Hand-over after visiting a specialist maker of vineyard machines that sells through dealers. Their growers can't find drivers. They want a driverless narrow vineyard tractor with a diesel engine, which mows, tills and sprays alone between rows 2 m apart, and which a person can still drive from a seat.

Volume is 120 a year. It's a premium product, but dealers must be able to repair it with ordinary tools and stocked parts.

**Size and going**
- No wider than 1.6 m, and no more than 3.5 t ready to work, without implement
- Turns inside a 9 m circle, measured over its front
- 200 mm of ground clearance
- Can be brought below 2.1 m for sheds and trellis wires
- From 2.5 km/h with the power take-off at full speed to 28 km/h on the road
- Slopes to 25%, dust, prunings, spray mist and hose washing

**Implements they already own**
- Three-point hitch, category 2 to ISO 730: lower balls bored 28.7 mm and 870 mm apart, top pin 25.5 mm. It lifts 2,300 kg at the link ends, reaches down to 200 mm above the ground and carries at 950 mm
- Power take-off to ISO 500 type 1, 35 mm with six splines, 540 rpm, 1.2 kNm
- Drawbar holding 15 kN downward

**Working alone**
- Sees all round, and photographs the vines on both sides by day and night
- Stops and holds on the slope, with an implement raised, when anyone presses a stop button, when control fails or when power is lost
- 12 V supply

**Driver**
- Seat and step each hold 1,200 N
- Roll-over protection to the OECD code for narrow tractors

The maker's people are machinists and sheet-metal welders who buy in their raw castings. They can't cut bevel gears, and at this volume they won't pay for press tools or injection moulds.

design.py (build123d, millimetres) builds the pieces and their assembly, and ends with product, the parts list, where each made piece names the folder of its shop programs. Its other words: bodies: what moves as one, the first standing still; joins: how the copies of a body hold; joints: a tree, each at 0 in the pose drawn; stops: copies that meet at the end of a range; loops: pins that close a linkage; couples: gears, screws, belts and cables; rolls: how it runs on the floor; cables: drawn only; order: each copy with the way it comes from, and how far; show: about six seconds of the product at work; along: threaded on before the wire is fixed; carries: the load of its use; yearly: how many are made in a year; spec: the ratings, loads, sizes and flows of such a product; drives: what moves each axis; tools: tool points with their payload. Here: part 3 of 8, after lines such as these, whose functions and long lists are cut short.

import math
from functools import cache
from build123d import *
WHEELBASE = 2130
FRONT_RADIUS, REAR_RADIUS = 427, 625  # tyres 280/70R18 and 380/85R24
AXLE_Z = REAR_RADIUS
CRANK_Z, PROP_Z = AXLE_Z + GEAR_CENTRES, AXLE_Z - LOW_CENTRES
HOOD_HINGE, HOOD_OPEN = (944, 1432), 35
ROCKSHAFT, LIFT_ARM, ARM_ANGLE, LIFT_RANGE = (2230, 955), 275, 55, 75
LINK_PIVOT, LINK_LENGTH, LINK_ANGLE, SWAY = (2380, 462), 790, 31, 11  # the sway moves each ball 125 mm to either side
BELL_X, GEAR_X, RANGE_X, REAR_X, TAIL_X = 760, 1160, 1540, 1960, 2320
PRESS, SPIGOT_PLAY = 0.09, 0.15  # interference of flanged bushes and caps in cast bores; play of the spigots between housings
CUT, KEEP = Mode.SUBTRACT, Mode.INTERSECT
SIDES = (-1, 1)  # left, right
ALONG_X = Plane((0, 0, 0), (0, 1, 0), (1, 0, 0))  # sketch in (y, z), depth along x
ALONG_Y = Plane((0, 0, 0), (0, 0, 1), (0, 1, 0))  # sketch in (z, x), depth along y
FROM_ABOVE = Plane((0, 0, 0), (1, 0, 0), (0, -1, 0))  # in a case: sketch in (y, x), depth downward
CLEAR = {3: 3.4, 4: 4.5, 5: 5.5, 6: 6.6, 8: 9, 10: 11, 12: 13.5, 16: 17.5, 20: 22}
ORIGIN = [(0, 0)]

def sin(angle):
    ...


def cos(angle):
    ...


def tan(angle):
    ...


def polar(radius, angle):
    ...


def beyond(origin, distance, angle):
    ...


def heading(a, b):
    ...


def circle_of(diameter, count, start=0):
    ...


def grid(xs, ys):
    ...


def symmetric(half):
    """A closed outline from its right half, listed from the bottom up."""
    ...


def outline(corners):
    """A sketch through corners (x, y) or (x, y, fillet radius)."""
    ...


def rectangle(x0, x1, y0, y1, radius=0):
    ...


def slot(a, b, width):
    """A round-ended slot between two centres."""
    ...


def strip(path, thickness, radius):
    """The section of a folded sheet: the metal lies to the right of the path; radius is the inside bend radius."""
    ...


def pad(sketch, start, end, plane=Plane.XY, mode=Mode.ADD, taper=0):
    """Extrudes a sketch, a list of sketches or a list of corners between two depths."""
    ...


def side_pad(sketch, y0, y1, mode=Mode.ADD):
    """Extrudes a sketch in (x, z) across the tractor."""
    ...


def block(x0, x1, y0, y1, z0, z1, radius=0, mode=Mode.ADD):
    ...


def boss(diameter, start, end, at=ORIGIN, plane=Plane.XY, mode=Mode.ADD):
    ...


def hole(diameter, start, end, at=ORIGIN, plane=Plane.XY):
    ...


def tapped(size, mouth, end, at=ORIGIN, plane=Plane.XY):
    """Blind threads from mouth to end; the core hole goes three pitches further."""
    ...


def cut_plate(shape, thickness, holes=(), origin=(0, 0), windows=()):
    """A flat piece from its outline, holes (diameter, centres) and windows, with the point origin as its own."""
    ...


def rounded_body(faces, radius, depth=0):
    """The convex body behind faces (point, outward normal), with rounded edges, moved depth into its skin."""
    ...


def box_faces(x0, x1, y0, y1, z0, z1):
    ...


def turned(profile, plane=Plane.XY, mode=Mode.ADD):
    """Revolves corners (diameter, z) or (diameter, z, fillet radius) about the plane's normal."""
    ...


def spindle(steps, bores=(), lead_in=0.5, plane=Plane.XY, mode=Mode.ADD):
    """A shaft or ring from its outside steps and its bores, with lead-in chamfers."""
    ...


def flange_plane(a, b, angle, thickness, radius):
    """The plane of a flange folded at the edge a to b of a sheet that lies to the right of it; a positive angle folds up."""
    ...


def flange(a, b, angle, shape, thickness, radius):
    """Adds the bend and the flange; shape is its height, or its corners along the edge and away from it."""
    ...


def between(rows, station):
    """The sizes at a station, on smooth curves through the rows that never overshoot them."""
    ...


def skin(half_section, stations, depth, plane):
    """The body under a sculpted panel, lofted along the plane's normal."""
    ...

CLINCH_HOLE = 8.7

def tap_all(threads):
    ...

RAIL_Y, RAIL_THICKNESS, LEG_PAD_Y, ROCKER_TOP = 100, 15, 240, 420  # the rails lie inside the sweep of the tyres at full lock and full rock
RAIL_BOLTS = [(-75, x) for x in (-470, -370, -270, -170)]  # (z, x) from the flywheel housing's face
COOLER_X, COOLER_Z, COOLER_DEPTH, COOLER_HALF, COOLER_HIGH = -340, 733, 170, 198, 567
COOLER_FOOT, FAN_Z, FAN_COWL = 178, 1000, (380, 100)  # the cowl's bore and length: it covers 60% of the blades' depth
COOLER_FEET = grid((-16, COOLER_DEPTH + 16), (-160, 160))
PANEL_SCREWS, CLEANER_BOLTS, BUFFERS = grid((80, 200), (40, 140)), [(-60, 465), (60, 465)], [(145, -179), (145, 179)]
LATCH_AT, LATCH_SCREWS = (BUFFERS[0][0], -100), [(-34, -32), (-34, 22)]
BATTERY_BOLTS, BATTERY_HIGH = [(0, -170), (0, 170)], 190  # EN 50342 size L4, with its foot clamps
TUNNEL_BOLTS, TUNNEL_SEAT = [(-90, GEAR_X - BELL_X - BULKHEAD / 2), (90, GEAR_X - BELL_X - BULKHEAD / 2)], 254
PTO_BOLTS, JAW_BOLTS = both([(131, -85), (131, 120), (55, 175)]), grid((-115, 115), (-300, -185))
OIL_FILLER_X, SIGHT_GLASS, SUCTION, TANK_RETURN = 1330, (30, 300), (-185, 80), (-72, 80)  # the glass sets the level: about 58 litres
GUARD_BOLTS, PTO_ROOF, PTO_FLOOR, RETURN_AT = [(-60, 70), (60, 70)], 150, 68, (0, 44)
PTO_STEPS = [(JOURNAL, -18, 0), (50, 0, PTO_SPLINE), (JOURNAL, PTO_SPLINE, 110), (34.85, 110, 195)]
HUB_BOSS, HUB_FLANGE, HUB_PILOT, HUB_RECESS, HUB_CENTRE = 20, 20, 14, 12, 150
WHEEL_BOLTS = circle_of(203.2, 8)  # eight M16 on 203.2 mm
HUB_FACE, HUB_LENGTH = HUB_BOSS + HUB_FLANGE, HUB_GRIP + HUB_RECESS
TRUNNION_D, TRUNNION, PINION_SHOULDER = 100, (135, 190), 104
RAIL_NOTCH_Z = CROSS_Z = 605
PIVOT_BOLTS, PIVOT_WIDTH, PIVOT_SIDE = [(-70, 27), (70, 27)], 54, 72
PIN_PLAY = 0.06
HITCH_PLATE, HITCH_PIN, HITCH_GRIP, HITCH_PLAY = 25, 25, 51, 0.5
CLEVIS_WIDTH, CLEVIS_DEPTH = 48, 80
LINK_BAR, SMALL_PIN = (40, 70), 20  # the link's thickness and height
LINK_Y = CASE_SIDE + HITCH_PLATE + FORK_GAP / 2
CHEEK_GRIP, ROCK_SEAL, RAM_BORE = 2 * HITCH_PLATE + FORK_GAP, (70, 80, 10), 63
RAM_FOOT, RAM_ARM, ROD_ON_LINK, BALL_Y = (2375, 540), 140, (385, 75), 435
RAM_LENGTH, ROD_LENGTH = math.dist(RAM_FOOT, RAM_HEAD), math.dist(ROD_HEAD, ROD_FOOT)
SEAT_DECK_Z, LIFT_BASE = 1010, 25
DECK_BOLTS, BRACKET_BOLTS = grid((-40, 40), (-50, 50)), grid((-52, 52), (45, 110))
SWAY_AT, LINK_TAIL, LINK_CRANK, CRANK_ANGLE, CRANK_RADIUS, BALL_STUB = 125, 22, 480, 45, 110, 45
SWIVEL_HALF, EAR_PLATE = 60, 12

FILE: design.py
@cache
def make_lower_link():
    half, offset = LINK_BAR[0] / 2, BALL_Y - LINK_Y
    first = LINK_CRANK - half * tan(CRANK_ANGLE / 2)
    edge = [(SWAY_AT - LINK_TAIL, half), (first, half), (first + offset / tan(CRANK_ANGLE), offset + half), (LINK_LENGTH - BALL_STUB, offset + half)]
    with BuildPart() as link:
        pad(strip(edge, LINK_BAR[0], CRANK_RADIUS - half), -LINK_BAR[1] / 2, LINK_BAR[1] / 2)
        hole(SMALL_PIN, -LINK_BAR[1] / 2, LINK_BAR[1] / 2, [(SWAY_AT, 0)])
    return link.part


@cache
def make_link_ear():
    """Drawn from the lift rod's pin."""
    foot = -ROD_ON_LINK[1] - 20
    with BuildPart() as ear:
        cut_plate([(-42, foot, 10), (42, foot, 10), (26, 28, 25), (-26, 28, 25)], EAR_PLATE, [(HITCH_PIN, ORIGIN)])
    return ear.part


STABILISER_AT, LUG_REACH, LUG_PLATE, ANCHOR_Y, ANCHOR_BALL = 290, 32, 20, 67, 28
STABILISER_GRIP, STABILISER_END = ANCHOR_BALL + 2 * EAR_PLATE, (STABILISER_AT, LINK_Y - LINK_BAR[0] / 2 - LUG_REACH)
STABILISER_LENGTH, STABILISER_ANGLE = math.dist((0, ANCHOR_Y), STABILISER_END), heading((0, ANCHOR_Y), STABILISER_END)


@cache
def make_link_lug():
    """Drawn from the stabiliser's pin."""
    with BuildPart() as lug:
        cut_plate([(-20, -22, 16), (20, -22, 16), (40, LUG_REACH), (-40, LUG_REACH)], LUG_PLATE, [(SMALL_PIN, ORIGIN)])
    return lug.part


@cache
def make_pivot_ball(bore, diameter, width):
    with BuildPart() as ball:
        Sphere(diameter / 2, rotation=(0, 0, 90))
        boss(diameter, -width / 2, width / 2, mode=KEEP)
        boss(bore + 6, -width / 2, width / 2)
        hole(bore, -width / 2, width / 2)
    return ball.part


def ball_eye(ball, outside, thickness, plane):
    boss(outside, -thickness / 2, thickness / 2, plane=plane)
    with Locations(plane):
        Sphere(ball[1] / 2 + 0.05, mode=CUT)


FOOT_BALL, ANCHOR = (HITCH_PIN, 44, LINK_BAR[0]), (SMALL_PIN, 35, ANCHOR_BALL)
STABILISER_AXIS = Plane(Rot(0, 0, STABILISER_ANGLE) * ALONG_X.location)


@cache
def make_stabiliser_rod():
    """Drawn from its ball, which lies on the axis of the link's pivot; the thread is left plain"""
    neck = polar(48, STABILISER_ANGLE)
    with BuildPart() as rod:
        pad([(19, -7), (32, -7), beyond(neck, -10, STABILISER_ANGLE + 90), beyond(neck, 10, STABILISER_ANGLE + 90), (32, 7), (19, 7)], -10, 10)
        boss(20, 47, 190, plane=STABILISER_AXIS)
        ball_eye(ANCHOR, 48, 14, ALONG_Y)
    return rod.part


@cache
def make_stabiliser():
    """The turnbuckle's sleeve with its fork, drawn from the same ball."""
    frame, gap = Plane(Rot(0, 0, STABILISER_ANGLE)), LUG_PLATE / 2 + 0.3
    with BuildPart() as sleeve:
        spindle([(32, 110, STABILISER_LENGTH - 70)], lead_in=2, plane=STABILISER_AXIS)
        pad([(STABILISER_LENGTH - 72, -16), (STABILISER_LENGTH + 20, -20, 19), (STABILISER_LENGTH + 20, 20, 19), (STABILISER_LENGTH - 72, 16)], -STABILISER_GRIP / 2, STABILISER_GRIP / 2, frame)
        pad(rectangle(STABILISER_LENGTH - 58, STABILISER_LENGTH + 25, -25, 25), -gap, gap, frame, CUT)
        hole(20.1, 110, STABILISER_LENGTH - 80, plane=STABILISER_AXIS)
        hole(SMALL_PIN, -STABILISER_GRIP / 2, STABILISER_GRIP / 2, [(STABILISER_LENGTH, 0)], frame)
    return sleeve.part


@cache
def make_ball_end():
    with BuildPart() as end:
        side_pad([(-BALL_STUB, -35), (0, -42), (0, 42), (-BALL_STUB, 35)], -15, 15)
        spindle([(42, -22.5, -16), (86, -16, 16), (42, 16, 22.5)], [(28.7, -22.5, 22.5)], 2, ALONG_Y)  # category 2 ball
    return end.part


def clevis(x, way):
    gap, reach = HITCH_PLATE / 2 + 0.3, CLEVIS_WIDTH / 2
    pad(slot((x, 0), (x + way * (CLEVIS_DEPTH + 12 - reach), 0), CLEVIS_WIDTH), -HITCH_GRIP / 2, HITCH_GRIP / 2)
    block(x + way * (CLEVIS_DEPTH - 20), x + way * (CLEVIS_DEPTH + 12), -reach, reach, -HITCH_GRIP / 2, HITCH_GRIP / 2)
    block(x - way * reach, x + way * CLEVIS_DEPTH, -reach, reach, -gap, gap, mode=CUT)
    hole(HITCH_PIN, -HITCH_GRIP / 2, HITCH_GRIP / 2, [(x, 0)])


ROD_SWIVEL = 118


@cache
def make_rod_clevis():
    """With the cross pin about which the lift rod follows the link's sway."""
    with BuildPart() as fork:
        clevis(0, 1)
        for side in SIDES:
            pad(slot((0, CLEVIS_DEPTH + 14), (0, ROD_SWIVEL), 40), side * 12.3, side * CLEVIS_WIDTH / 2, ALONG_Y)
        boss(SMALL_PIN - PIN_PLAY, -13, 13, [(0, ROD_SWIVEL)], ALONG_Y)
    return fork.part


@cache
def make_lift_rod():
    with BuildPart() as rod:
        spindle([(24, ROD_SWIVEL + 15, 200), (42, 200, ROD_LENGTH - 130), (24, ROD_LENGTH - 130, ROD_LENGTH - 45)], lead_in=2, plane=ALONG_X)
        boss(42, -12, 12, [(0, ROD_SWIVEL)], ALONG_Y)
        hole(SMALL_PIN, -12, 12, [(0, ROD_SWIVEL)], ALONG_Y)
        block(ROD_LENGTH - 50, ROD_LENGTH - 24, -14, 14, -10, 10)
        ball_eye(FOOT_BALL, 68, 20, Plane((ROD_LENGTH, 0, 0)))
    return rod.part


BARREL_END, PISTON_AT, STROKE_SENSOR = 272, 218, (90, 240)  # the sensor follows a magnet in the piston


@cache
def make_lift_barrel():
    with BuildPart() as barrel:
        pad(slot((0, 0), (20, 0), 50), -LINK_BAR[0] / 2, LINK_BAR[0] / 2)
        block(*STROKE_SENSOR, -48, -30, -12, 12, 3)
        spindle([(RAM_BORE + 10, 38, BARREL_END - 25), (RAM_BORE + 16, BARREL_END - 25, BARREL_END)], lead_in=2, plane=ALONG_X)
        hole(RAM_BORE + 0.1, 48, BARREL_END - 25, plane=ALONG_X)
        hole(36.1, 48, BARREL_END, plane=ALONG_X)
        hole(HITCH_PIN, -LINK_BAR[0] / 2, LINK_BAR[0] / 2)
    return barrel.part


@cache
def make_lift_piston():
    with BuildPart() as rod:
        spindle([(RAM_BORE, PISTON_AT, PISTON_AT + 26), (36, PISTON_AT + 26, RAM_LENGTH - 88)], plane=ALONG_X)
        clevis(RAM_LENGTH, -1)
    return rod.part


BRACKET_PLATE, TOP_PIVOT, TOP_ANGLE, TOP_LENGTH, TOP_STOW, TOP_BALL = 12, (2550, 930), 77, 630, 80, 51
TOP_GRIP, TOP_SHANK, TOP_LOW, TOP_STOP = TOP_BALL + 1 + 2 * BRACKET_PLATE, 28, -25, (20, 12)
STOW_PIN = beyond(beyond(TOP_PIVOT, TOP_STOW, TOP_ANGLE), (TOP_SHANK + 16) / 2, TOP_ANGLE - 90)  # the stowed link leans on it


@cache
def make_bracket_base():
    with BuildPart() as base:
        cut_plate(rectangle(-72, 72, 22, 132, 8), BRACKET_PLATE, [(CLEAR[12], BRACKET_BOLTS)])
    return base.part


@cache
def make_bracket_side():
    root = TAIL_X + BRACKET_PLATE
    with BuildPart() as plate:
        cut_plate([(root, 902), (2520, 897, 60), (2612, 862, 20), (2618, 1042, 30), (2530, 1042, 30), (2470, 1002, 60), (root, 1002)], BRACKET_PLATE,
                  [(HITCH_PIN + 0.2, [TOP_PIVOT]), (16.2, [STOW_PIN])], TOP_PIVOT)
    return plate.part


@cache
def make_top_link():
    with BuildPart() as link:
        spindle([(TOP_SHANK, 20, 150), (42, 150, TOP_LENGTH - 150), (TOP_SHANK, TOP_LENGTH - 150, TOP_LENGTH - 20)], lead_in=2, plane=ALONG_X)
        for x in (0, TOP_LENGTH):
            spindle([(38, -TOP_BALL / 2, -15), (66, -15, 15), (38, 15, TOP_BALL / 2)], lead_in=2, plane=Plane((x, 0, 0)))
            hole(25.5 if x == TOP_LENGTH else HITCH_PIN, -TOP_BALL / 2, TOP_BALL / 2, [(x, 0)])
    return link.part


JAW_BASE, JAW_HALF, JAW_END, DRAWBAR_Z, DRAWBAR_PLATE, DRAWBAR_PIN, DRAWBAR_HOLE = 25, 41, 2670, 370, 50, (2630, 0), (2700, 0)
DRAWBAR_OUT = TAIL_X + PTO_STEPS[-1][2] + 400 - DRAWBAR_HOLE[0]  # drawn pushed in; pinned in its front hole, its eye is 400 mm behind the PTO stub
JAW_ROOT, JAW_GRIP = TAIL_X + JAW_BASE, DRAWBAR_PLATE + HITCH_PLAY + 2 * BRACKET_PLATE
ANCHOR_TOP = [(LINK_PIVOT[0] + 24, LINK_PIVOT[1] + 24, 22), (JAW_ROOT + 15, LINK_PIVOT[1] + 24, 10), (JAW_ROOT, 466)]


@cache
def make_jaw_base():
    with BuildPart() as base:
        cut_plate(rectangle(-145, 145, -328, -157, 15), JAW_BASE, [(CLEAR[16], JAW_BOLTS)], (0, DRAWBAR_Z - AXLE_Z))
    return base.part


@cache
def make_jaw_plate():
    with BuildPart() as plate:
        cut_plate(rectangle(JAW_ROOT, JAW_END, -JAW_HALF, JAW_HALF), BRACKET_PLATE, [(HITCH_PIN + 0.4, [DRAWBAR_PIN])], DRAWBAR_PIN)
    return plate.part


@cache
def make_jaw_web():
    with BuildPart() as web:
        shape = [(JAW_ROOT, 305), (JAW_END, 345, 10), (JAW_END, 438, 5), (2404, 438, 8), *ANCHOR_TOP]
        cut_plate(shape, BRACKET_PLATE, [(SMALL_PIN, [LINK_PIVOT])], (JAW_ROOT, DRAWBAR_Z))
    return web.part


@cache
def make_anchor_lug():
    with BuildPart() as lug:
        cut_plate([(JAW_ROOT, 405), (2404, 438, 15), *ANCHOR_TOP], EAR_PLATE, [(SMALL_PIN, [LINK_PIVOT])], (JAW_ROOT, DRAWBAR_Z))
    return lug.part


DRAWBAR_EYE = 33  # ISO 6489-3 category 2


@cache
def make_drawbar():
    with BuildPart() as bar:
        cut_plate(rectangle(JAW_ROOT + 5, DRAWBAR_HOLE[0] + 45, 1 - JAW_HALF, JAW_HALF - 1, 25), DRAWBAR_PLATE,
                  [(HITCH_PIN, [DRAWBAR_PIN, (DRAWBAR_PIN[0] - DRAWBAR_OUT, 0)]), (DRAWBAR_EYE, [DRAWBAR_HOLE])], DRAWBAR_PIN)
    return bar.part


GUARD_SHEET = 3


@cache
def make_pto_guard():
    corners = [(-130, -60), (-130, 125), (130, 125), (130, -60)]
    with BuildPart() as guard:
        cut_plate(corners, GUARD_SHEET, [(76, ORIGIN), (CLEAR[8], GUARD_BOLTS)])
        for a, b in zip(corners, corners[1:]):  # the sides' lower edges rise clear of the stabilisers
            length, (start, end) = math.dist(a, b), (55 * (corner[1] < 0) for corner in (a, b))
            flange(a, b, 90, [(0, 0), (length, 0), (length - end, 150, 20), (start, 150, 20)], GUARD_SHEET, GUARD_SHEET)
    return guard.part


# ---------------------------------------------------------------- front frame and ballast
FRAME_FRONT, FRONT_PLATE, CARRIER_HALF, CROSS_PLATE = -745, 20, 300, 20
DECK_Z, DECK_PLATE, DECK_END = 650, 8, -385
RAIL_TOP = COOLER_Z - DECK_PLATE
DECK_TOP, BATTERY_X, NOSE_BOLTS = DECK_Z + DECK_PLATE, -470, [(-622, -70), (-622, 70)]
PIVOT_FACE = TRUNNION[0] + 0.5
PIVOT_X = PIVOT_FACE + PIVOT_BOLTS[0][1]
GUARD_BOLTS_Z, GUARD_Z, GUARD_X, GUARD_TUBE, GUARD_PLATE = (555, 615), 820, -875, (120, 50, 4), 15
GUARD_LENGTH = 2 * (CARRIER_HALF + GUARD_PLATE + 5)
HOOK_X, HOOK_Z, HOOK_BAR, HOOK_SHELF, HOOK_HALF = -810, 560, (20, 100), (35, 20), 295


@cache
def make_frame_rail():
    """120 mm deep over the axle, where the ballast bends it most; behind the axle its edge rises clear of the inner tyre."""
    shape = [(FRAME_FRONT, 465), (-330, 465, 40), (-215, RAIL_NOTCH_Z, 40), (203, RAIL_NOTCH_Z, 15), (222, 630, 25), (622, 630, 15), (622, RAIL_TOP, 15),
             (DECK_END + 12, RAIL_TOP, 8), (DECK_END + 12, DECK_Z, 12), (FRAME_FRONT, DECK_Z)]
    with BuildPart() as rail:
        cut_plate(shape, RAIL_THICKNESS, [(CLEAR[16], [(BELL_X + x, CRANK_Z + z) for z, x in RAIL_BOLTS])], (0, DECK_Z))
    return rail.part


@cache
def make_cross_plate():
    with BuildPart() as plate:
        cut_plate(rectangle(-35, 35, -RAIL_Y, RAIL_Y), CROSS_PLATE, [(CLEAR[16], [(0, y) for y, _ in PIVOT_BOLTS])])
    return plate.part


@cache
def make_front_deck():
    shape = [(-680, -100, 20), (-570, -198, 20), (DECK_END, -198, 20), (DECK_END, 198, 20), (-570, 198, 20), (-680, 100, 20)]
    with BuildPart() as deck:
        cut_plate(shape, DECK_PLATE, [(8, [(BATTERY_X + x, y) for x, y in BATTERY_BOLTS] + NOSE_BOLTS)], (BATTERY_X, 0))
    return deck.part


@cache
def make_cooler_deck():
    with BuildPart() as deck:
        cut_plate(rectangle(-32, COOLER_DEPTH + 52, -COOLER_FOOT, COOLER_FOOT, 15), DECK_PLATE, [(8, COOLER_FEET), (40, [(-PIVOT_X - COOLER_X, y) for y, _ in PIVOT_BOLTS])])
    return deck.part


@cache
def make_front_plate():
    with BuildPart() as plate:
        cut_plate(rectangle(-CARRIER_HALF, CARRIER_HALF, 465, 700, 10), FRONT_PLATE, origin=(0, DECK_Z))
        for side in SIDES:
            tapped(10, side * CARRIER_HALF, side * (CARRIER_HALF - 24), [(z - DECK_Z, FRONT_PLATE / 2) for z in GUARD_BOLTS_Z], ALONG_X)
    return plate.part


@cache
def make_guard_cheek():
    shape = [(-885, 490, 15), (-730, 490, 15), (-730, 700, 30), (-820, 745, 30), (-820, GUARD_Z), (-925, GUARD_Z), (-885, 690, 60)]
    with BuildPart() as cheek:
        cut_plate(shape, GUARD_PLATE, [(CLEAR[10], [(FRAME_FRONT - FRONT_PLATE / 2, z) for z in GUARD_BOLTS_Z])], (GUARD_X, GUARD_Z))
    return cheek.part


WEIGHTS, WEIGHT_WIDTH, WEIGHT_ROD, WEIGHT_DRAFT, HANDLE_WIDTH = 10, 60, (-985, 560), 1.5, 30


@cache
def make_weight():
    face, seat, mid = FRAME_FRONT - FRONT_PLATE, HOOK_Z + HOOK_BAR[1], Plane((-WEIGHT_ROD[0], -WEIGHT_ROD[1], 0))
    shape = [(-1144, 680, 55), (-1085, 716, 80), (-900, 730, 200), (face - 3, 730, 20), (face - 3, seat - 38, 6), (HOOK_X + 13, seat - 38, 6), (HOOK_X + 13, seat, 3),
             (HOOK_X - 13, seat, 3), (HOOK_X - 13, 515, 10), (face, 515, 8), (face, 345, 75), (-990, 338, 150), (-1144, 410, 110)]
    with BuildPart() as weight:
        for side in SIDES:
            pad(shape, 0, side * WEIGHT_WIDTH / 2, mid, taper=WEIGHT_DRAFT)
        for side in SIDES:
            pad(slot((-1008, 672), (-920, 678), 42), 0, side * WEIGHT_WIDTH / 2, mid, CUT, -WEIGHT_DRAFT)
            pad(rectangle(-1050, -885, 640, 760, 15), side * HANDLE_WIDTH / 2, side * WEIGHT_WIDTH / 2, mid, CUT, -5)
        hole(20, -WEIGHT_WIDTH / 2, WEIGHT_WIDTH / 2)
    return weight.part


WEIGHT_ROD_LENGTH, WASHER = 650, (17, 30, 3)


@cache
def make_weight_rod():
    with BuildPart() as rod:
        boss(16, -WEIGHT_ROD_LENGTH, 0)
    return rod.part


PANEL_SHEET = 2


@cache
def make_side_panel():
    """Its lower edge arches over the sweep of the tyre."""
    shape = [(-462, 675, 10), (-340, 675, 30), (-235, 778, 80), (60, 790, 120), (300, 900, 30), (300, 1075, 10), (-30, 1060, 60), (-462, 930, 10)]
    with BuildPart() as panel:
        cut_plate(shape, PANEL_SHEET, [(CLEAR[6], [(x + COOLER_X, z + COOLER_Z) for z, x in PANEL_SCREWS])], (COOLER_X, COOLER_Z))
    return panel.part


# ---------------------------------------------------------------- wheels; the rims are spun in two parts and welded
REAR_RIM, REAR_RIM_SHEET, WHEEL_PLATE = [(268, 4), (284, 4), (287, 55), (303, 78), (303, 151), (334, 151), (337, 166)], 4, 10
FRONT_DISC = [(HUB_CENTRE / 2 + 0.25, 6), (198, 6), (225, 15), (225, 38), (251, 38), (254, 52)]
FRONT_RIM, FRONT_RIM_SHEET = [(180, 6), (204, 6), (208, 137), (225, 157), (225, 192), (251, 192), (254, 206)], 6
RIM_BOLTS = circle_of(494, 6, 30)


@cache
def make_spun(path, thickness):
    with BuildPart() as shell:
        revolve(Plane.XZ * strip(path, thickness, thickness), axis=Axis.Z)
    return shell.part


def valve_seat(path, thickness):
    """On the air side of a rim's second run; the stem points out of the tyre."""
    a, b = (Vector(r, 0, z) for r, z in path[1:3])
    out = (b - a).normalized().cross(Vector(0, 1, 0))
    return Plane((a + b) / 2 - out * thickness, (0, 1, 0), out)


VALVE_HOLE, REAR_VALVE, FRONT_VALVE = 11.3, valve_seat(REAR_RIM, REAR_RIM_SHEET), valve_seat(FRONT_DISC, FRONT_RIM_SHEET)


@cache
def make_tyre_valve():
    with BuildPart() as valve:
        spindle([(15, -3, 0), (VALVE_HOLE, 0, 12), (8, 12, 32)])
        hole(3, -3, 26)
    return valve.part


@cache
def make_rear_rim():
    with BuildPart() as rim:
        add(make_spun(tuple(REAR_RIM), REAR_RIM_SHEET))
        hole(VALVE_HOLE, -1, REAR_RIM_SHEET + 1, plane=REAR_VALVE)
    return rim.part


def make_front_rim():
    return make_spun(tuple(FRONT_RIM), FRONT_RIM_SHEET)


@cache
def make_front_disc():
    with BuildPart() as disc:
        add(make_spun(tuple(FRONT_DISC), FRONT_RIM_SHEET))
        hole(CLEAR[16], 0, FRONT_RIM_SHEET, WHEEL_BOLTS)
        hole(VALVE_HOLE, -1, FRONT_RIM_SHEET + 1, plane=FRONT_VALVE)
    return disc.part


def lobes(lobe, valley, half_angle, radius):
    """An outline with a lobe at each rim bolt."""
    return [(*polar(r, heading((0, 0), bolt) + a), radius) for bolt in RIM_BOLTS
            for r, a in ((valley, -half_angle - 9), (lobe, -half_angle), (lobe, half_angle), (valley, half_angle + 9))]


@cache
def make_lug_ring():
    with BuildPart() as ring:
        boss(2 * REAR_RIM[1][0], 0, WHEEL_PLATE)
        pad(lobes(222, 275, 6, 15), 0, WHEEL_PLATE, mode=CUT)
        hole(CLEAR[16], 0, WHEEL_PLATE, RIM_BOLTS)
    return ring.part


@cache
def make_rear_disc():
    with BuildPart() as disc:
        cut_plate(lobes(267, 232, 8, 40), WHEEL_PLATE, [(HUB_CENTRE + 0.5, ORIGIN), (CLEAR[16], WHEEL_BOLTS + RIM_BOLTS), (18, circle_of(340, 4, 15))])
    return disc.part


DISC_RIB = 8


@cache
def make_disc_rib():  # welded on, where a large series would press it
    with BuildPart() as rib:
        cut_plate(lobes(229, 206, 8, 40), DISC_RIB, windows=[outline(lobes(207, 184, 8, 30))])
    return rib.part


HUB_CAP = (HUB_CENTRE - 4, 110 - PRESS, HUB_LENGTH - HUB_FACE - HUB_PILOT)


@cache
def make_hub_cap():
    outside, bore, depth = HUB_CAP
    with BuildPart() as cap:
        turned([(bore, 0), (outside, 0), (outside, depth + 14, 6), (0, depth + 14), (0, depth + 11), (bore, depth + 11)])
    return cap.part


BEAD_GRIP = 0.8  # the wired beads are this much under the rim's seat; the air presses them on its flanges


@cache
def make_tyre(radius, width, seat, bead, lugs, tread):
    half, lip, crown = width / 2, seat + 36, radius - tread
    wall = [(seat - BEAD_GRIP, bead, 7), (lip, bead), (lip + 10, bead + 18, 30), ((lip + crown) / 2, half, 0.5 * half), (crown - 0.16 * half, 0.86 * half, 0.4 * half), (crown, 0.3 * half, half)]
    bends = [(0, 0.04, 0), (0.55, 0.48, 0.02), (0.92, 0.99, 0.11)]  # of a lug, in half widths: along the tread, across it, drop
    sections = []
    for along, across, drop in bends:
        top, root = math.sqrt((radius - drop * half) ** 2 - (0.15 * half) ** 2), crown - (0.08 + 4.4 * drop) * half
        corners = [(top, -0.15 * half, across * half), (top, 0.15 * half, across * half), (root, 0.22 * half, (across - drop) * half), (root, -0.22 * half, (across - drop) * half)]
        sections.append(Rot(0, 0, math.degrees(along * half / radius)) * Wire.make_polygon(corners))
    lug = Solid.make_loft(sections, ruled=True)
    with BuildPart() as tyre:
        turned([(2 * r, way * z, *bend) for way in SIDES for r, z, *bend in wall[::-way]])
        add([Rot(0, 0, (k + shift) * 360 / lugs) * bar for shift, bar in ((0, lug), (0.5, lug.mirror(Plane.XY))) for k in range(lugs)])
    return tyre.part


REAR_TYRE = (REAR_RADIUS, 380, REAR_RIM[4][0] + REAR_RIM_SHEET, REAR_RIM[4][1] - REAR_RIM_SHEET + WHEEL_PLATE / 2, 19, 45)
FRONT_TYRE = (FRONT_RADIUS, 280, FRONT_RIM[4][0] + FRONT_RIM_SHEET, (FRONT_RIM[4][1] + FRONT_DISC[3][1]) / 2 - FRONT_RIM_SHEET, 17, 33)

# ---------------------------------------------------------------- platform, fenders and tanks
FLOOR_X, FLOOR_END, FLOOR_Z, FLOOR_HALF, FLOOR, SHEET = 984, 1420, 760, 510, 6, 4
TUNNEL_HALF, TUNNEL_Z, WALL_Y, FIREWALL = 164, AXLE_Z + TUNNEL_SEAT, 300, 6
TANK_X, TANK_Y, TANK, TANK_WALL, TANK_RADIUS, FILLER = 1140, 360, (520, 215, 394), 5, 45, (-195, 0)
STRAPS_X, STRAP, STRAP_BOLTS = (1015, 1240), (40, 3, 6), (-126, 126)
STEP_BOLTS, PEDAL_X, PEDALS_Y, PEDAL_SCREWS = [(1060, 732), (1180, 732)], 1088, (-290, 240, 320, 420), [(-45, 0), (75, 0)]
LEVER_BOX, LEVER_BOLTS = (1340, 290), [(0, -78), (0, 78)]


@cache
def make_floor():
    rise, wall = TUNNEL_Z + FLOOR - FLOOR_Z, TUNNEL_HALF + FLOOR
    threads = [*[(side * TANK_Y + y, x - FLOOR_X) for side in SIDES for x in STRAPS_X for y in STRAP_BOLTS],
               *[(y, PEDAL_X + x - FLOOR_X) for y in PEDALS_Y for x, _ in PEDAL_SCREWS], *[(LEVER_BOX[1] + y, LEVER_BOX[0] - FLOOR_X) for _, y in LEVER_BOLTS]]
    with BuildPart() as floor:
        pad(strip(symmetric([(FLOOR_HALF, -45), (FLOOR_HALF, 0), (wall, 0), (wall, rise)])[::-1], FLOOR, FLOOR), 0, FLOOR_END - FLOOR_X)
        hole(CLEAR[12], -rise, FLOOR - rise, [(y, BELL_X + x - FLOOR_X) for y, x in TUNNEL_BOLTS], FROM_ABOVE)
        hole(64, -rise, FLOOR - rise, [(0, OIL_FILLER_X - FLOOR_X)], FROM_ABOVE)
        hole(6, 0, FLOOR, threads, FROM_ABOVE)
        hole(CLEAR[8], -FLOOR_HALF, FLOOR - FLOOR_HALF, [(z - FLOOR_Z, x - FLOOR_X) for x, z in STEP_BOLTS], ALONG_X)
    return floor.part


WHEEL_CENTRE, RAKE, WHEEL_RADIUS, COLUMN_LENGTH, STEERING_UNIT = (1297, 1428), 18, 185, 235, 100
COLUMN_FOOT = beyond(WHEEL_CENTRE, -COLUMN_LENGTH, 90 - RAKE)
DISPLAY_Z, DASH_STANDOFF, PLASTIC_WALL = 1350, 140, 4
DASH_SCREWS = grid((-112, 112), (DISPLAY_Z - 38, DISPLAY_Z + 38))
COLUMN_BRACKET_BOLTS, VALVE_BOLTS, LOOM_HOLES = [(-40, 1225), (40, 1225)], [(-200, 1130), (-100, 1130)], [(0, 1075), (-35, 1120), (35, 1120)]
LATCH_PULL, JUNCTION, JUNCTION_SCREWS = (-250, 985), (270, 925), [(-66, 0), (66, 0)]
PEDAL_HOLES, LEVER_HOLE, LOOM_HOLE, LEAD_HOLE = [(y, FLOOR_Z + 85) for y in PEDALS_Y], (195, FLOOR_Z + 25), 50, 16


@cache
def make_firewall():
    shape = symmetric([(0, TUNNEL_Z), (TUNNEL_HALF, TUNNEL_Z, FLOOR), (TUNNEL_HALF, FLOOR_Z - FLOOR), (440, FLOOR_Z - FLOOR), (440, 880, 40), (285, 1020, 40),
                       (275, 1375, 60), (190, 1435, 60)])
    with BuildPart() as wall:
        cut_plate(shape, FIREWALL, [(6, DASH_SCREWS + [(JUNCTION[0] + y, JUNCTION[1]) for y, _ in JUNCTION_SCREWS]), (10, [LATCH_PULL]), (CLEAR[10], COLUMN_BRACKET_BOLTS),
                                    (CLEAR[8], VALVE_BOLTS), (LOOM_HOLE, LOOM_HOLES), (LEAD_HOLE, PEDAL_HOLES)], (0, FLOOR_Z))
    return wall.part


PEDESTAL = 135


@cache
def make_pedestal():
    with BuildPart() as pedestal:
        pad(strip([(0, 135), (PEDESTAL, 135), (PEDESTAL, -135), (0, -135)], PANEL_SHEET, PANEL_SHEET), 0, 145)
    return pedestal.part


FENDER_BOLTS, SEAT_X, SEAT_BOLTS, BRAKE_BOLTS = [(1545, 965), (1830, 965), (2075, 965)], 1540, grid((60, 340), (-190, 190)), [(1500, -262), (1760, -262)]

DECK_REAR, DECK_BEAM, BEAM_LENGTH = 2140, (40, 40, 3), 2 * (WALL_Y - 2 * SHEET)


@cache
def make_seat_deck():
    """Drawn from the heel plate's front face."""
    edge, front, rear, low = WALL_Y - 2 * SHEET, 2 * SHEET, DECK_REAR - FLOOR_END, SEAT_DECK_Z - FLOOR_Z
    shape = [(front, -edge), (rear, -edge), (rear + 10, -85, 20), (rear + 155, -85, 15), (rear + 155, 85, 15), (rear + 10, 85, 20), (rear, edge), (front, edge)]
    notch = SEAT_DECK_Z - SHEET - TUNNEL_Z
    heel = [(0, 0), (2 * edge, 0), (2 * edge, low), (edge + TUNNEL_HALF, low), (edge + TUNNEL_HALF, notch, SHEET), (edge - TUNNEL_HALF, notch, SHEET), (edge - TUNNEL_HALF, low), (0, low)]
    holes = [(CLEAR[10], [(ROCKSHAFT[0] + x - FLOOR_END, y) for x, y in DECK_BOLTS]), (CLEAR[8], [(SEAT_X + x - FLOOR_END, y) for x, y in SEAT_BOLTS]),
             (CLEAR[8], [(x - FLOOR_END, y) for x, y in BRAKE_BOLTS])]
    with BuildPart() as deck:
        cut_plate(shape, SHEET, holes)
        flange((front, -edge), (front, edge), -90, heel, SHEET, SHEET)
        flange((front, edge), (rear, edge), -90, 75, SHEET, SHEET)
        flange((rear, -edge), (front, -edge), -90, 75, SHEET, SHEET)
        hole(LEAD_HOLE, 0, SHEET, [(LEVER_HOLE[0], LEVER_HOLE[1] - SEAT_DECK_Z)], ALONG_X)  # for the levers' cable
        hole(CLEAR[10], -WALL_Y, WALL_Y, [(z - SEAT_DECK_Z, x - FLOOR_END) for x, z in FENDER_BOLTS], ALONG_Y)
    return deck.part


FENDER_RADIUS, FENDER_ARC, FENDER_WIDTH, FENDER_SHEET, FENDER_WALL = 710, (50, 182), 275, 2, 3
BEAD, TAIL_LAMP_ANGLE = (50, 2), 54
BEAD_RADIUS = FENDER_RADIUS - BEAD[0] / 2
SHELF_X, SHELF_LENGTH, SHELF_Z, SHELF_BOLTS = 2215, 375, 1300, [(2260, 1225), (2400, 1225)]


@cache
def make_fender():
    with BuildPart() as fender:
        section = Plane.XZ * rectangle(FENDER_RADIUS, FENDER_RADIUS + FENDER_SHEET, 0, FENDER_WIDTH)
        revolve(Rot(0, 0, FENDER_ARC[0]) * section, axis=Axis.Z, revolution_arc=FENDER_ARC[1] - FENDER_ARC[0])
        hole(CLEAR[6], FENDER_RADIUS - 5, FENDER_RADIUS + 5, [(0, FENDER_WIDTH / 2)], Plane(Rot(0, 0, TAIL_LAMP_ANGLE) * ALONG_X.location))
    return fender.part


@cache
def make_fender_bead():
    with BuildPart() as bead:
        tube = Face(Wire.make_circle(BEAD[0] / 2), [Wire.make_circle(BEAD[0] / 2 - BEAD[1])])
        revolve(Rot(0, 0, FENDER_ARC[0]) * Pos(BEAD_RADIUS, 0, 0) * (Plane.XZ * tube), axis=Axis.Z, revolution_arc=FENDER_ARC[1] - FENDER_ARC[0])
    return bead.part


@cache
def make_fender_wall():
    tail, front = polar(FENDER_RADIUS + 50, FENDER_ARC[0]), polar(FENDER_RADIUS + 50, FENDER_ARC[1])
    with BuildPart() as wall:
        boss(2 * (FENDER_RADIUS + FENDER_SHEET), 0, FENDER_WALL)
        pad([front, (*polar(600, FENDER_ARC[1]), 30), (-400, 270, 80), (*polar(370, FENDER_ARC[0]), 80), tail, (tail[0], 800), (front[0], 800)], 0, FENDER_WALL, mode=KEEP)
        hole(CLEAR[10], 0, FENDER_WALL, [(x - WHEELBASE, z - AXLE_Z) for x, z in FENDER_BOLTS + SHELF_BOLTS])
    return wall.part


LAMP_THREADS = [(6, FENDER_RADIUS + 1, FENDER_RADIUS + 16, ORIGIN, ALONG_X)]


@cache
def make_tail_lamp():
    with BuildPart() as lamp:
        pad(rectangle(-32, 32, -95, 95, 15), FENDER_RADIUS - 2, FENDER_RADIUS + 42, ALONG_X, taper=8)
        hole(2 * (FENDER_RADIUS + FENDER_SHEET), -100, 100)
        tap_all(LAMP_THREADS)
    return lamp.part


COMPUTER_X, COMPUTER_BOLTS, HITCH_VALVE_X, HITCH_VALVE_BOLTS = 2315, [(0, -240), (0, 240)], 2470, [(0, -125), (0, 125)]
BEACON, MARKER = (2505, 225), (2425, 272)
SHELF_CABLES, SHELF_HOLE, RETURN_HOLE = [(2242, 0), (2395, 0)], 40, (HITCH_VALVE_X, -70)


@cache
def make_rear_shelf():
    holes = [(CLEAR[8], [(COMPUTER_X, y) for _, y in COMPUTER_BOLTS] + [(HITCH_VALVE_X, y) for _, y in HITCH_VALVE_BOLTS]),
             (CLEAR[8], [(x, side * y) for x, y in (BEACON, MARKER) for side in SIDES]), (SHELF_HOLE, SHELF_CABLES), (32, [RETURN_HOLE])]
    with BuildPart() as shelf:
        pad(strip([(-WALL_Y, -100), (-WALL_Y, 0), (WALL_Y, 0), (WALL_Y, -100)], SHEET, SHEET), 0, SHELF_LENGTH)
        hole(CLEAR[10], -WALL_Y, WALL_Y, [(z - SHELF_Z, x - SHELF_X) for x, z in SHELF_BOLTS], ALONG_X)
        for size, at in holes:
            hole(size, 0, SHEET, [(y, x - SHELF_X) for x, y in at], FROM_ABOVE)
    return shelf.part


STEP_X, STEP_LENGTH, STEP_Z, STEP_SHEET = 925, 275, 485, 4


@cache
def make_step():
    high, tread = FLOOR_Z - 8 - STEP_Z, 120
    with BuildPart() as step:
        cut_plate(rectangle(0, STEP_LENGTH, 0, high), STEP_SHEET, [(CLEAR[8], [(x - STEP_X, z - STEP_Z) for x, z in STEP_BOLTS])], windows=[rectangle(30, STEP_LENGTH - 30, 45, 165, 15)])
        flange((STEP_LENGTH, 0), (0, 0), 90, tread, STEP_SHEET, STEP_SHEET)
        flange((0, 0), (0, high), 90, [(0, 0), (high, 0), (high, 22), (30, tread, 15), (0, tread)], STEP_SHEET, STEP_SHEET)
        flange((STEP_LENGTH, high), (STEP_LENGTH, 0), 90, [(0, 0), (high, 0), (high, tread), (high - 30, tread, 15), (0, 22)], STEP_SHEET, STEP_SHEET)
        pad([slot((x, 35), (x, 95), 14) for x in range(32, STEP_LENGTH - 20, 42)], 0, STEP_SHEET, flange_plane((STEP_LENGTH, 0), (0, 0), 90, STEP_SHEET, STEP_SHEET), CUT)
    return step.part


FILLER_HOLE, CHANNEL, STRAP_END = 40, 6, STRAP_BOLTS[1] + 11
OUTLET_HOLE, OUTLET_DROP, OUTLET_TAIL = 14, 335, 29


def tank_body(depth):
    """With a channel under it for each strap."""
    half, roof = STRAP[0] / 2 + 0.2 + depth * tan(22.5), CHANNEL + depth - TANK[2]
    channels = [Plane.XZ.offset(-TANK[1]) * outline([(x - TANK_X + side * (half + drop), roof - drop) for side, drop in ((-1, 20), (1, 20), (1, 0), (-1, 0))]) for x in STRAPS_X]
    body = rounded_body(box_faces(-TANK[0] / 2, TANK[0] / 2, -TANK[1] / 2, TANK[1] / 2, -TANK[2], 0), TANK_RADIUS, depth)
    return body.cut(*[Solid.extrude(channel, (0, -2 * TANK[1], 0)) for channel in channels])


@cache
def make_fuel_tank():
    outside, inside = tank_body(0), tank_body(TANK_WALL)
    with BuildPart() as tank:
        add(outside)
        add(inside, mode=CUT)
        hole(FILLER_HOLE, -TANK_WALL, 0, [FILLER])
        hole(OUTLET_HOLE, -TANK[0] / 2, TANK_WALL - TANK[0] / 2, [(0, -OUTLET_DROP)], ALONG_X)
    return tank.part


@cache
def make_tank_outlet():
    with BuildPart() as outlet:
        spindle([(OUTLET_HOLE - 0.2, -TANK_WALL, 0), (26, 0, 4), (11, 4, OUTLET_TAIL)], [(8, -TANK_WALL, OUTLET_TAIL)])
    return outlet.part


@cache
def make_filler():
    with BuildPart() as filler:
        spindle([(FILLER_HOLE - 0.2, -TANK_WALL, 0), (56, 0, 4), (46, 4, 35), (58, 35, 60)], lead_in=1)
    return filler.part


@cache
def make_tank_strap():
    half, (width, sheet, radius) = TANK[1] / 2, STRAP
    with BuildPart() as strap:
        pad(strip(symmetric([(STRAP_END, 0), (half, 0), (half, CHANNEL - TANK[2])])[::-1], sheet, radius), -width / 2, width / 2)
        hole(CLEAR[6], 0, sheet, [(y, 0) for y in STRAP_BOLTS], FROM_ABOVE)
    return strap.part


# ---------------------------------------------------------------- driver's place
CONSOLE_GAP, COLUMN_BOLTS, UNIT_BOLTS, BRACKET_SHEET = 2, [(0, -72), (0, 72)], [(0, -38), (0, 38)], 6
DASH_X = DASH_STANDOFF + PLASTIC_WALL
COLUMN_PLANE = Plane((COLUMN_FOOT[0] - FLOOR_X, 0, COLUMN_FOOT[1] - FLOOR_Z), (cos(RAKE), 0, -sin(RAKE)), (sin(RAKE), 0, cos(RAKE)))
VENT_SLOTS, VENT_WIDTH = [((x, 460), (x, 610)) for x in (42, 62, 82)], 10


def console_body(depth):
    """Drawn from the firewall at the floor's height."""
    back = ((-80, 0, 0), (-1, 0, 0))
    cowl = [back, ((DASH_X, 0, 0), (1, 0, 0)), ((0, 0, 708), (sin(8), 0, cos(8))), ((0, 0, 280), (sin(4), 0, -cos(4))),
            *[face for s in SIDES for face in (((0, s * 290, 0), (sin(5), s * cos(5), 0)), ((0, s * 255, 668), (0.15, s * 0.7, 0.7)))]]
    knee = [back, (COLUMN_PLANE.origin, COLUMN_PLANE.z_dir), ((322, 0, 400), (cos(20), 0, -sin(20))), ((0, 0, 272), (sin(4), 0, -cos(4))),
            *[((0, s * 268, 0), (sin(12), s * cos(12), 0)) for s in SIDES]]
    return rounded_body(cowl, 32, depth).fuse(rounded_body(knee, 28, depth))


@cache
def make_console():
    outside, inside = console_body(0), console_body(PLASTIC_WALL)
    with BuildPart() as console:
        add(outside)
        add(inside, mode=CUT)
        block(-100, CONSOLE_GAP, -400, 400, 0, 800, mode=CUT)
        side_pad([slot(a, b, VENT_WIDTH) for a, b in VENT_SLOTS], -300, 300, CUT)
        hole(CLEAR[6], DASH_X - 6, DASH_X + 1, [(y, z - FLOOR_Z) for y, z in DASH_SCREWS], ALONG_X)
        hole(20, DASH_X - 6, DASH_X + 1, [(0, DISPLAY_Z - FLOOR_Z)], ALONG_X)
        hole(24, -6, 1, plane=COLUMN_PLANE)
        hole(12, -6, 1, [(-56, 0)], COLUMN_PLANE)  # for the stalks' cable
        hole(CLEAR[8], -6, 1, COLUMN_BOLTS, COLUMN_PLANE)
    return console.part


@cache
def make_display():
    with BuildPart() as display:
        block(-125, 125, -50, 50, 0, 4, 10)
        pad(rectangle(-100, 100, -50, 50, 10), 4, 24, taper=5)
        block(-88, 88, -40, 40, 23, 24, 4, CUT)
        hole(CLEAR[6], 0, 4, [(y, z - DISPLAY_Z) for y, z in DASH_SCREWS])
    return display.part


@cache
def make_column_bracket():
    shelf = COLUMN_PLANE.offset(-PLASTIC_WALL - STEERING_UNIT)
    end = shelf.from_local_coords((45, 0, 0))
    path = [(end.X, end.Z), (BRACKET_SHEET, end.Z + (end.X - BRACKET_SHEET) * tan(RAKE)), (BRACKET_SHEET, 490)]
    with BuildPart() as bracket:
        side_pad(strip(path[::-1], BRACKET_SHEET, 8), -65, 65)
        hole(CLEAR[10], 0, BRACKET_SHEET, [(y, z - FLOOR_Z) for y, z in COLUMN_BRACKET_BOLTS], ALONG_X)
        hole(CLEAR[10], -BRACKET_SHEET, 0, UNIT_BOLTS, shelf)
    return bracket.part


UNIT_THREADS = [(8, 0, -18, COLUMN_BOLTS, Plane.XY), (10, -STEERING_UNIT, 18 - STEERING_UNIT, UNIT_BOLTS, Plane.XY)]


@cache
def make_steering_unit():
    with BuildPart() as unit:
        block(-42, 42, -55, 55, -STEERING_UNIT, -20, 12)
        block(-42, 42, -86, 86, -20, 0, 12)
        hole(20.2, -20, 0)
        tap_all(UNIT_THREADS)
    return unit.part


HUB_SEAT = COLUMN_LENGTH - 62


@cache
def make_steering_column():
    shroud = rounded_body(box_faces(-72, 58, -56, 56, 6, HUB_SEAT - 20), 24)
    with BuildPart() as column:
        pad(slot(*COLUMN_BOLTS, 36), 0, 8)
        add(shroud)
        for side in SIDES:  # shuttle and lamp stalks
            spindle([(12, 50, 150), (24, 150, 200)], lead_in=2, plane=Plane((35, 0, 115), z_dir=(0, side, 0)))
        hole(20.1, 0, HUB_SEAT)
        hole(CLEAR[8], 0, 8, COLUMN_BOLTS)
    return column.part


@cache
def make_column_shaft():
    with BuildPart() as shaft:
        spindle([(20, -20, HUB_SEAT - 19.8), (32, HUB_SEAT - 19.8, HUB_SEAT), (20, HUB_SEAT, HUB_SEAT + 30)])
    return shaft.part


@cache
def make_steering_wheel():
    rim = COLUMN_LENGTH - HUB_SEAT
    with BuildPart() as wheel:
        with Locations((0, 0, rim)):
            Torus(WHEEL_RADIUS - 15, 15)
        turned([(0, 0), (70, 0), (120, 25, 8), (110, 48, 12), (0, 52)])
        for angle in (0, 105, 255):
            spoke = Plane(Rot(0, 0, angle) * Plane.XZ.location)
            pad([(40, 15), (WHEEL_RADIUS - 18, rim - 7), (WHEEL_RADIUS - 18, rim + 5), (40, 38)], -18, 18, spoke)
        hole(20, 0, 30)
    return wheel.part


BELT_ANCHOR, BELT_Y, BACK_LEAN = (95, 400), 238, 24  # (z, x) on the seat's frame
SEAT_THREADS = [(8, 0, 16, SEAT_BOLTS, Plane.XY), *[(10, s * BELT_Y, s * (BELT_Y - 20), [BELT_ANCHOR], ALONG_Y) for s in SIDES]]


@cache
def make_seat():
    back = Pos(395, 0, 130) * Rot(0, BACK_LEAN, 0)
    shoulders = [((0, s * 205, 370), (0, s * cos(28), sin(28))) for s in SIDES]
    cushions = [rounded_body(box_faces(0, 470, -228, 228, 55, 145), 38), back * rounded_body(box_faces(0, 100, -228, 228, -20, 500) + shoulders, 40)]
    bolsters = [place * rounded_body(box_faces(*size[:2], s * 195 - 40, s * 195 + 40, *size[2:]), 30)
                for s in SIDES for place, size in ((Pos(), (25, 400, 85, 168)), (back, (-32, 60, 55, 330)))]
    with BuildPart() as seat:
        block(35, 430, -210, 210, 0, 60, 25)  # suspension in its bellows
        add(cushions + bolsters)
        boss(32, -BELT_Y, BELT_Y, [BELT_ANCHOR], ALONG_Y)
        for z in (150, 260, 370):  # seams
            pad(rectangle(-140, 140, z - 3, z + 3), -1, 4, Plane(back * ALONG_X.location), CUT)
        tap_all(SEAT_THREADS)
    return seat.part


@cache
def make_belt_reel():
    with BuildPart() as reel:
        block(-18, 18, -18, 30, 0, 4, 6)
        block(-36, 36, 26, 96, 0, 48, 12)
        block(-24, 24, 96, 125, 20, 26, 4)
        block(-11, 11, 125, 150, 21.5, 24.5, 3)  # tongue
        hole(CLEAR[10], 0, 4)
    return reel.part


@cache
def make_belt_buckle():
    with BuildPart() as buckle:
        block(-15, 15, -16, 95, 0, 4, 8)
        block(-22, 22, 85, 150, 0, 26, 8)
        block(-12, 12, 125, 150, 11, 15, mode=CUT)
        hole(CLEAR[10], 0, 4)
    return buckle.part


@cache
def make_pedal():
    with BuildPart() as pedal:
        block(-58, 88, -24, 24, 0, 6, 8)
        side_pad([(58, 6), (58, 32), (-12, 135), (-30, 125), (10, 50), (-28, 6)], -14, 14)
        side_pad([(28, 72, 4), (38, 79, 4), (-20, 168, 4), (-30, 161, 4)], -32, 32)
        hole(CLEAR[6], 0, 6, PEDAL_SCREWS)
    return pedal.part


MASTER_CYLINDER = (28, 24)


@cache
def make_brake_pedal():
    """Each has a master cylinder of its own, for the brake on its side."""
    with BuildPart() as pedal:
        add(make_pedal())
        spindle([(20, -30, -12), (30, -12, 62)], lead_in=2, plane=Plane(Pos(0, *MASTER_CYLINDER) * ALONG_X.location))
        block(0, 55, 0, 40, 0, MASTER_CYLINDER[1], 4)
        spindle([(16, 30, 46), (30, 46, 68)], lead_in=2, plane=Plane((45, MASTER_CYLINDER[0] + 4, 0)))  # reservoir
    return pedal.part


LEVERS = [(-10, -28), (30, 28)]
LEVER_THREADS = [(10, 400, 420, LEVERS, Plane.XY)]


@cache
def make_lever_box():
    body = rounded_body(box_faces(-70, 72, -62, 62, -30, 380) + [((-70, 0, 290), (-1, 0, 0.7))], 18)
    with BuildPart() as box:
        add(body)
        block(-100, 100, -100, 100, -40, 0, mode=CUT)
        block(-25, 25, -90, 90, 0, 6, 8)
        boss(10, 370, LEVER_THREADS[0][2], LEVERS)
        hole(CLEAR[6], 0, 6, LEVER_BOLTS)
    return box.part


@cache
def make_knob():
    with BuildPart() as knob:
        turned([(10, 0), (26, 0), (30, 40), (52, 72, 14), (40, 92, 8), (0, 94), (0, 20), (10, 20)])
    return knob.part


# ---------------------------------------------------------------- hood and nose
HOOD_CREST, HOOD_SLOPE, HOOD_END, HOOD_SIDE, HOOD_FLARE = (-110, 1436), 1.7, 968, (305, 1320), 1.1
# x, drop under the crest line, half width and crown of the middle panel, depth of the shoulder
HOOD_ROWS = [(-830, 295, 100, 7, 116), (-780, 239, 104, 7, 116), (-690, 165, 115, 8, 116), (-555, 95, 138, 8, 116), (-385, 40, 170, 7, 114),
             (-230, 10, 198, 3, 110), (-110, 0, 212, 0, 108), (1010, 0, 212, 0, 104)]
SHOULDER_CURVE = [(0, 0), (0.35, 0.13), (0.65, 0.36), (0.88, 0.68), (1, 1)]
HOOD_HALF, TRIM_DEPTH = 312.4, 118  # a land at the foot of each skirt carries the hood on the router
LAMP_LINE, LAMP_RISE, HOOD_TIP = (-509, 1223), 10, [(-728, -190), (-772, 0), (-728, 190)]
SKIRT = [beyond(LAMP_LINE, -340, LAMP_RISE), (*LAMP_LINE, 12), (-476, 858, 8), (-208, 945, 200), (-16, 1019, 300), (168, 1034, 300), (HOOD_END + 30, 1055)]
SCREEN_WINDOW = [(-428, 1225, 35), (-120, 1292, 30), (-166, 1003, 35), (-392, 940, 30)]
HOOD_TOP = Plane((0, 0, HOOD_CREST[1] - HOOD_CREST[0] * tan(HOOD_SLOPE)), (cos(HOOD_SLOPE), 0, sin(HOOD_SLOPE)), (-sin(HOOD_SLOPE), 0, cos(HOOD_SLOPE)))
FROM_HINGE = Pos(-HOOD_HINGE[0], 0, -HOOD_HINGE[1])
COVER_SCREWS, COVER_STANDOFF, COVER_STUD, HEAT_VENT = grid((20, 265, 510), (-135, 135)), 60, 12, (60, 470, -100, 100, 25)


def hood_side(z):
    return HOOD_SIDE[0] + (HOOD_SIDE[1] - z) * tan(HOOD_FLARE)


def hood_section(x):
    drop, panel, crown, shoulder = between(HOOD_ROWS, x)
    top = HOOD_CREST[1] + (x - HOOD_CREST[0]) * tan(HOOD_SLOPE) - drop
    crease = top - crown - shoulder
    return [[(0, top), (panel / 2, top - crown / 4), (panel, top - crown)],
            [(panel + u * (hood_side(crease) - panel), top - crown - v * shoulder) for u, v in SHOULDER_CURVE],
            [(hood_side(crease), crease), (hood_side(835), 835)]]


@cache
def hood_body(depth):
    return skin(hood_section, range(-820, 1001, 65), depth, Plane(FROM_HINGE * ALONG_X.location))


def hood_tip():
    """What the router takes off the front edge from above."""
    tip = Edge.make_three_point_arc(*HOOD_TIP)
    return Face(Wire([Edge.make_circle(tip.radius + 90, Plane(tip.arc_center))]), [Wire([Edge.make_circle(tip.radius, Plane(tip.arc_center))])]) & rectangle(-900, -650, -285, 285)


@cache
def make_hood():
    outside, inside, side_view, top = hood_body(0), hood_body(PLASTIC_WALL), Plane(FROM_HINGE * Plane.XZ.location), Plane(FROM_HINGE * HOOD_TOP.location)
    tip, scrap = hood_tip().face(), [*SKIRT, (SKIRT[-1][0], 800), (SKIRT[0][0], 800)]
    with BuildPart() as hood:
        add(outside)
        add(inside, mode=CUT)
        for side in SIDES:
            pad([outline(scrap), outline(SCREEN_WINDOW)], side * (HOOD_HALF - TRIM_DEPTH), side * 400, side_view, CUT)
        pad(rectangle(-900, HOOD_END, 800, 1600), -HOOD_HALF, HOOD_HALF, side_view, KEEP)
        pad(tip, -500, 0, Plane(FROM_HINGE * Pos(0, 0, 1500)), CUT)
        add(Solid.extrude(top.offset(-10) * rectangle(*HEAT_VENT), (0, 0, 20)), mode=CUT)
        hole(CLEAR[6], -10, 10, COVER_SCREWS, top)
    return hood.part


SCREEN_SHEET, SCREEN_ORIGIN = 1.5, (-275, 1120)


@cache
def make_screen():
    slots = [slot((-385 - (z - 1000) * 0.11, z), (-188 + (z - 1000) * 0.15, z), 5) for z in range(1015, 1215, 13)]
    with BuildPart() as screen:
        cut_plate([(-446, 1238, 40), (-100, 1313, 30), (-151, 990, 40), (-405, 920, 35)], SCREEN_SHEET, origin=SCREEN_ORIGIN, windows=slots)
    return screen.part


COVER_TOP, COVER_GAP, COVER_VENT = COVER_STANDOFF + PLASTIC_WALL, 0.5, 10
COVER_VENTS = [((30, start), (30, start + 235)) for start in (30, 290)]  # ends (z, x) of the slits in each flank


def cover_body(depth):
    return rounded_body([((0, 0, COVER_TOP), (0, 0, 1)), ((0, 0, -40), (0, 0, -1)), ((-77, 0, 0), (-cos(20), 0, sin(20))), ((628, 0, 0), (1, 0, 1)),
                         *[((0, s * 205, 0), (0, s * cos(20), sin(20))) for s in SIDES]], 14, depth)


@cache
def make_hood_cover():
    outside, inside = cover_body(0), cover_body(PLASTIC_WALL)
    with BuildPart() as cover:
        add(outside)
        add(inside, mode=CUT)
        block(-200, 800, -300, 300, -50, COVER_GAP, mode=CUT)
        hole(CLEAR[6], COVER_STANDOFF - 1, COVER_TOP, COVER_SCREWS)
        pad([slot(a, b, COVER_VENT) for a, b in COVER_VENTS], -300, 300, ALONG_Y, CUT)
    return cover.part


@cache
def make_cover_plate():
    with BuildPart() as plate:
        cut_plate(rectangle(-25, 540, -152, 152, 12), PANEL_SHEET, [(CLEAR[6], COVER_SCREWS)])
    return plate.part


FRAME_HALF, HINGE_LUG, BUFFER_HEIGHT = 182, 8, 45
HINGE_Y = FRAME_HALF - SHEET - 0.5
STRUT_FOOT, STRUT_HEAD = (HOOD_HINGE[0], 1250), (495, 1418)
BUFFER_TOP = (COOLER_X + BUFFERS[0][0], COOLER_Z + COOLER_HIGH + BUFFER_HEIGHT)
LATCH_Z, LATCH_BOLT, LATCH_TRAVEL = 72, (10, 20), 10  # over the cooling pack; the bolt's width and height


def on_hood(x, z):
    spot = HOOD_TOP.to_local_coords(Vector(x, 0, z))
    return spot.X, spot.Z


@cache
def make_hood_frame():
    web, start, end = -PLASTIC_WALL, -20, on_hood(*HOOD_HINGE)[0] + 19
    finger = [(start, -58), (start, -25), (on_hood(*BUFFER_TOP)[0] - 22, -40, 10), on_hood(BUFFER_TOP[0] - 20, BUFFER_TOP[1]), on_hood(BUFFER_TOP[0] + 20, BUFFER_TOP[1])]
    keeper = [on_hood(BUFFER_TOP[0] + u * (LATCH_BOLT[0] / 2 + 2), COOLER_Z + COOLER_HIGH + LATCH_Z + v * (LATCH_BOLT[1] / 2 + 0.2)) for u, v in ((-1, -1), (1, -1), (1, 1), (-1, 1))]
    with BuildPart() as frame:
        pad(strip([(-FRAME_HALF, -58), (-FRAME_HALF, web), (FRAME_HALF, web), (FRAME_HALF, -58)], SHEET, SHEET), start, end, ALONG_X)
        for side in SIDES:
            side_pad(finger, side * (FRAME_HALF - SHEET), side * FRAME_HALF)
        side_pad(keeper, -FRAME_HALF, SHEET - FRAME_HALF, CUT)
        pad([rectangle(*HEAT_VENT), rectangle(550, 910, -135, 135, 25)], web - SHEET, web, mode=CUT)
        hole(CLINCH_HOLE, web - SHEET, web, COVER_SCREWS)
        hole(10.1, -FRAME_HALF, FRAME_HALF, [on_hood(*HOOD_HINGE)[::-1]], ALONG_Y)
        hole(8.2, -FRAME_HALF, SHEET - FRAME_HALF, [on_hood(*STRUT_HEAD)[::-1]], ALONG_Y)
    return frame.part


@cache
def make_latch_case():
    wide, high = (size / 2 + 0.1 for size in LATCH_BOLT)
    with BuildPart() as case:
        block(-18, 18, -55, 40, 0, LATCH_Z + 18, 4)
        block(-48, 18, -55, 40, 0, 4, 4)
        block(-wide, wide, -55, LATCH_TRAVEL, LATCH_Z - high, LATCH_Z + high, mode=CUT)
        hole(CLEAR[6], 0, 4, LATCH_SCREWS)
    return case.part
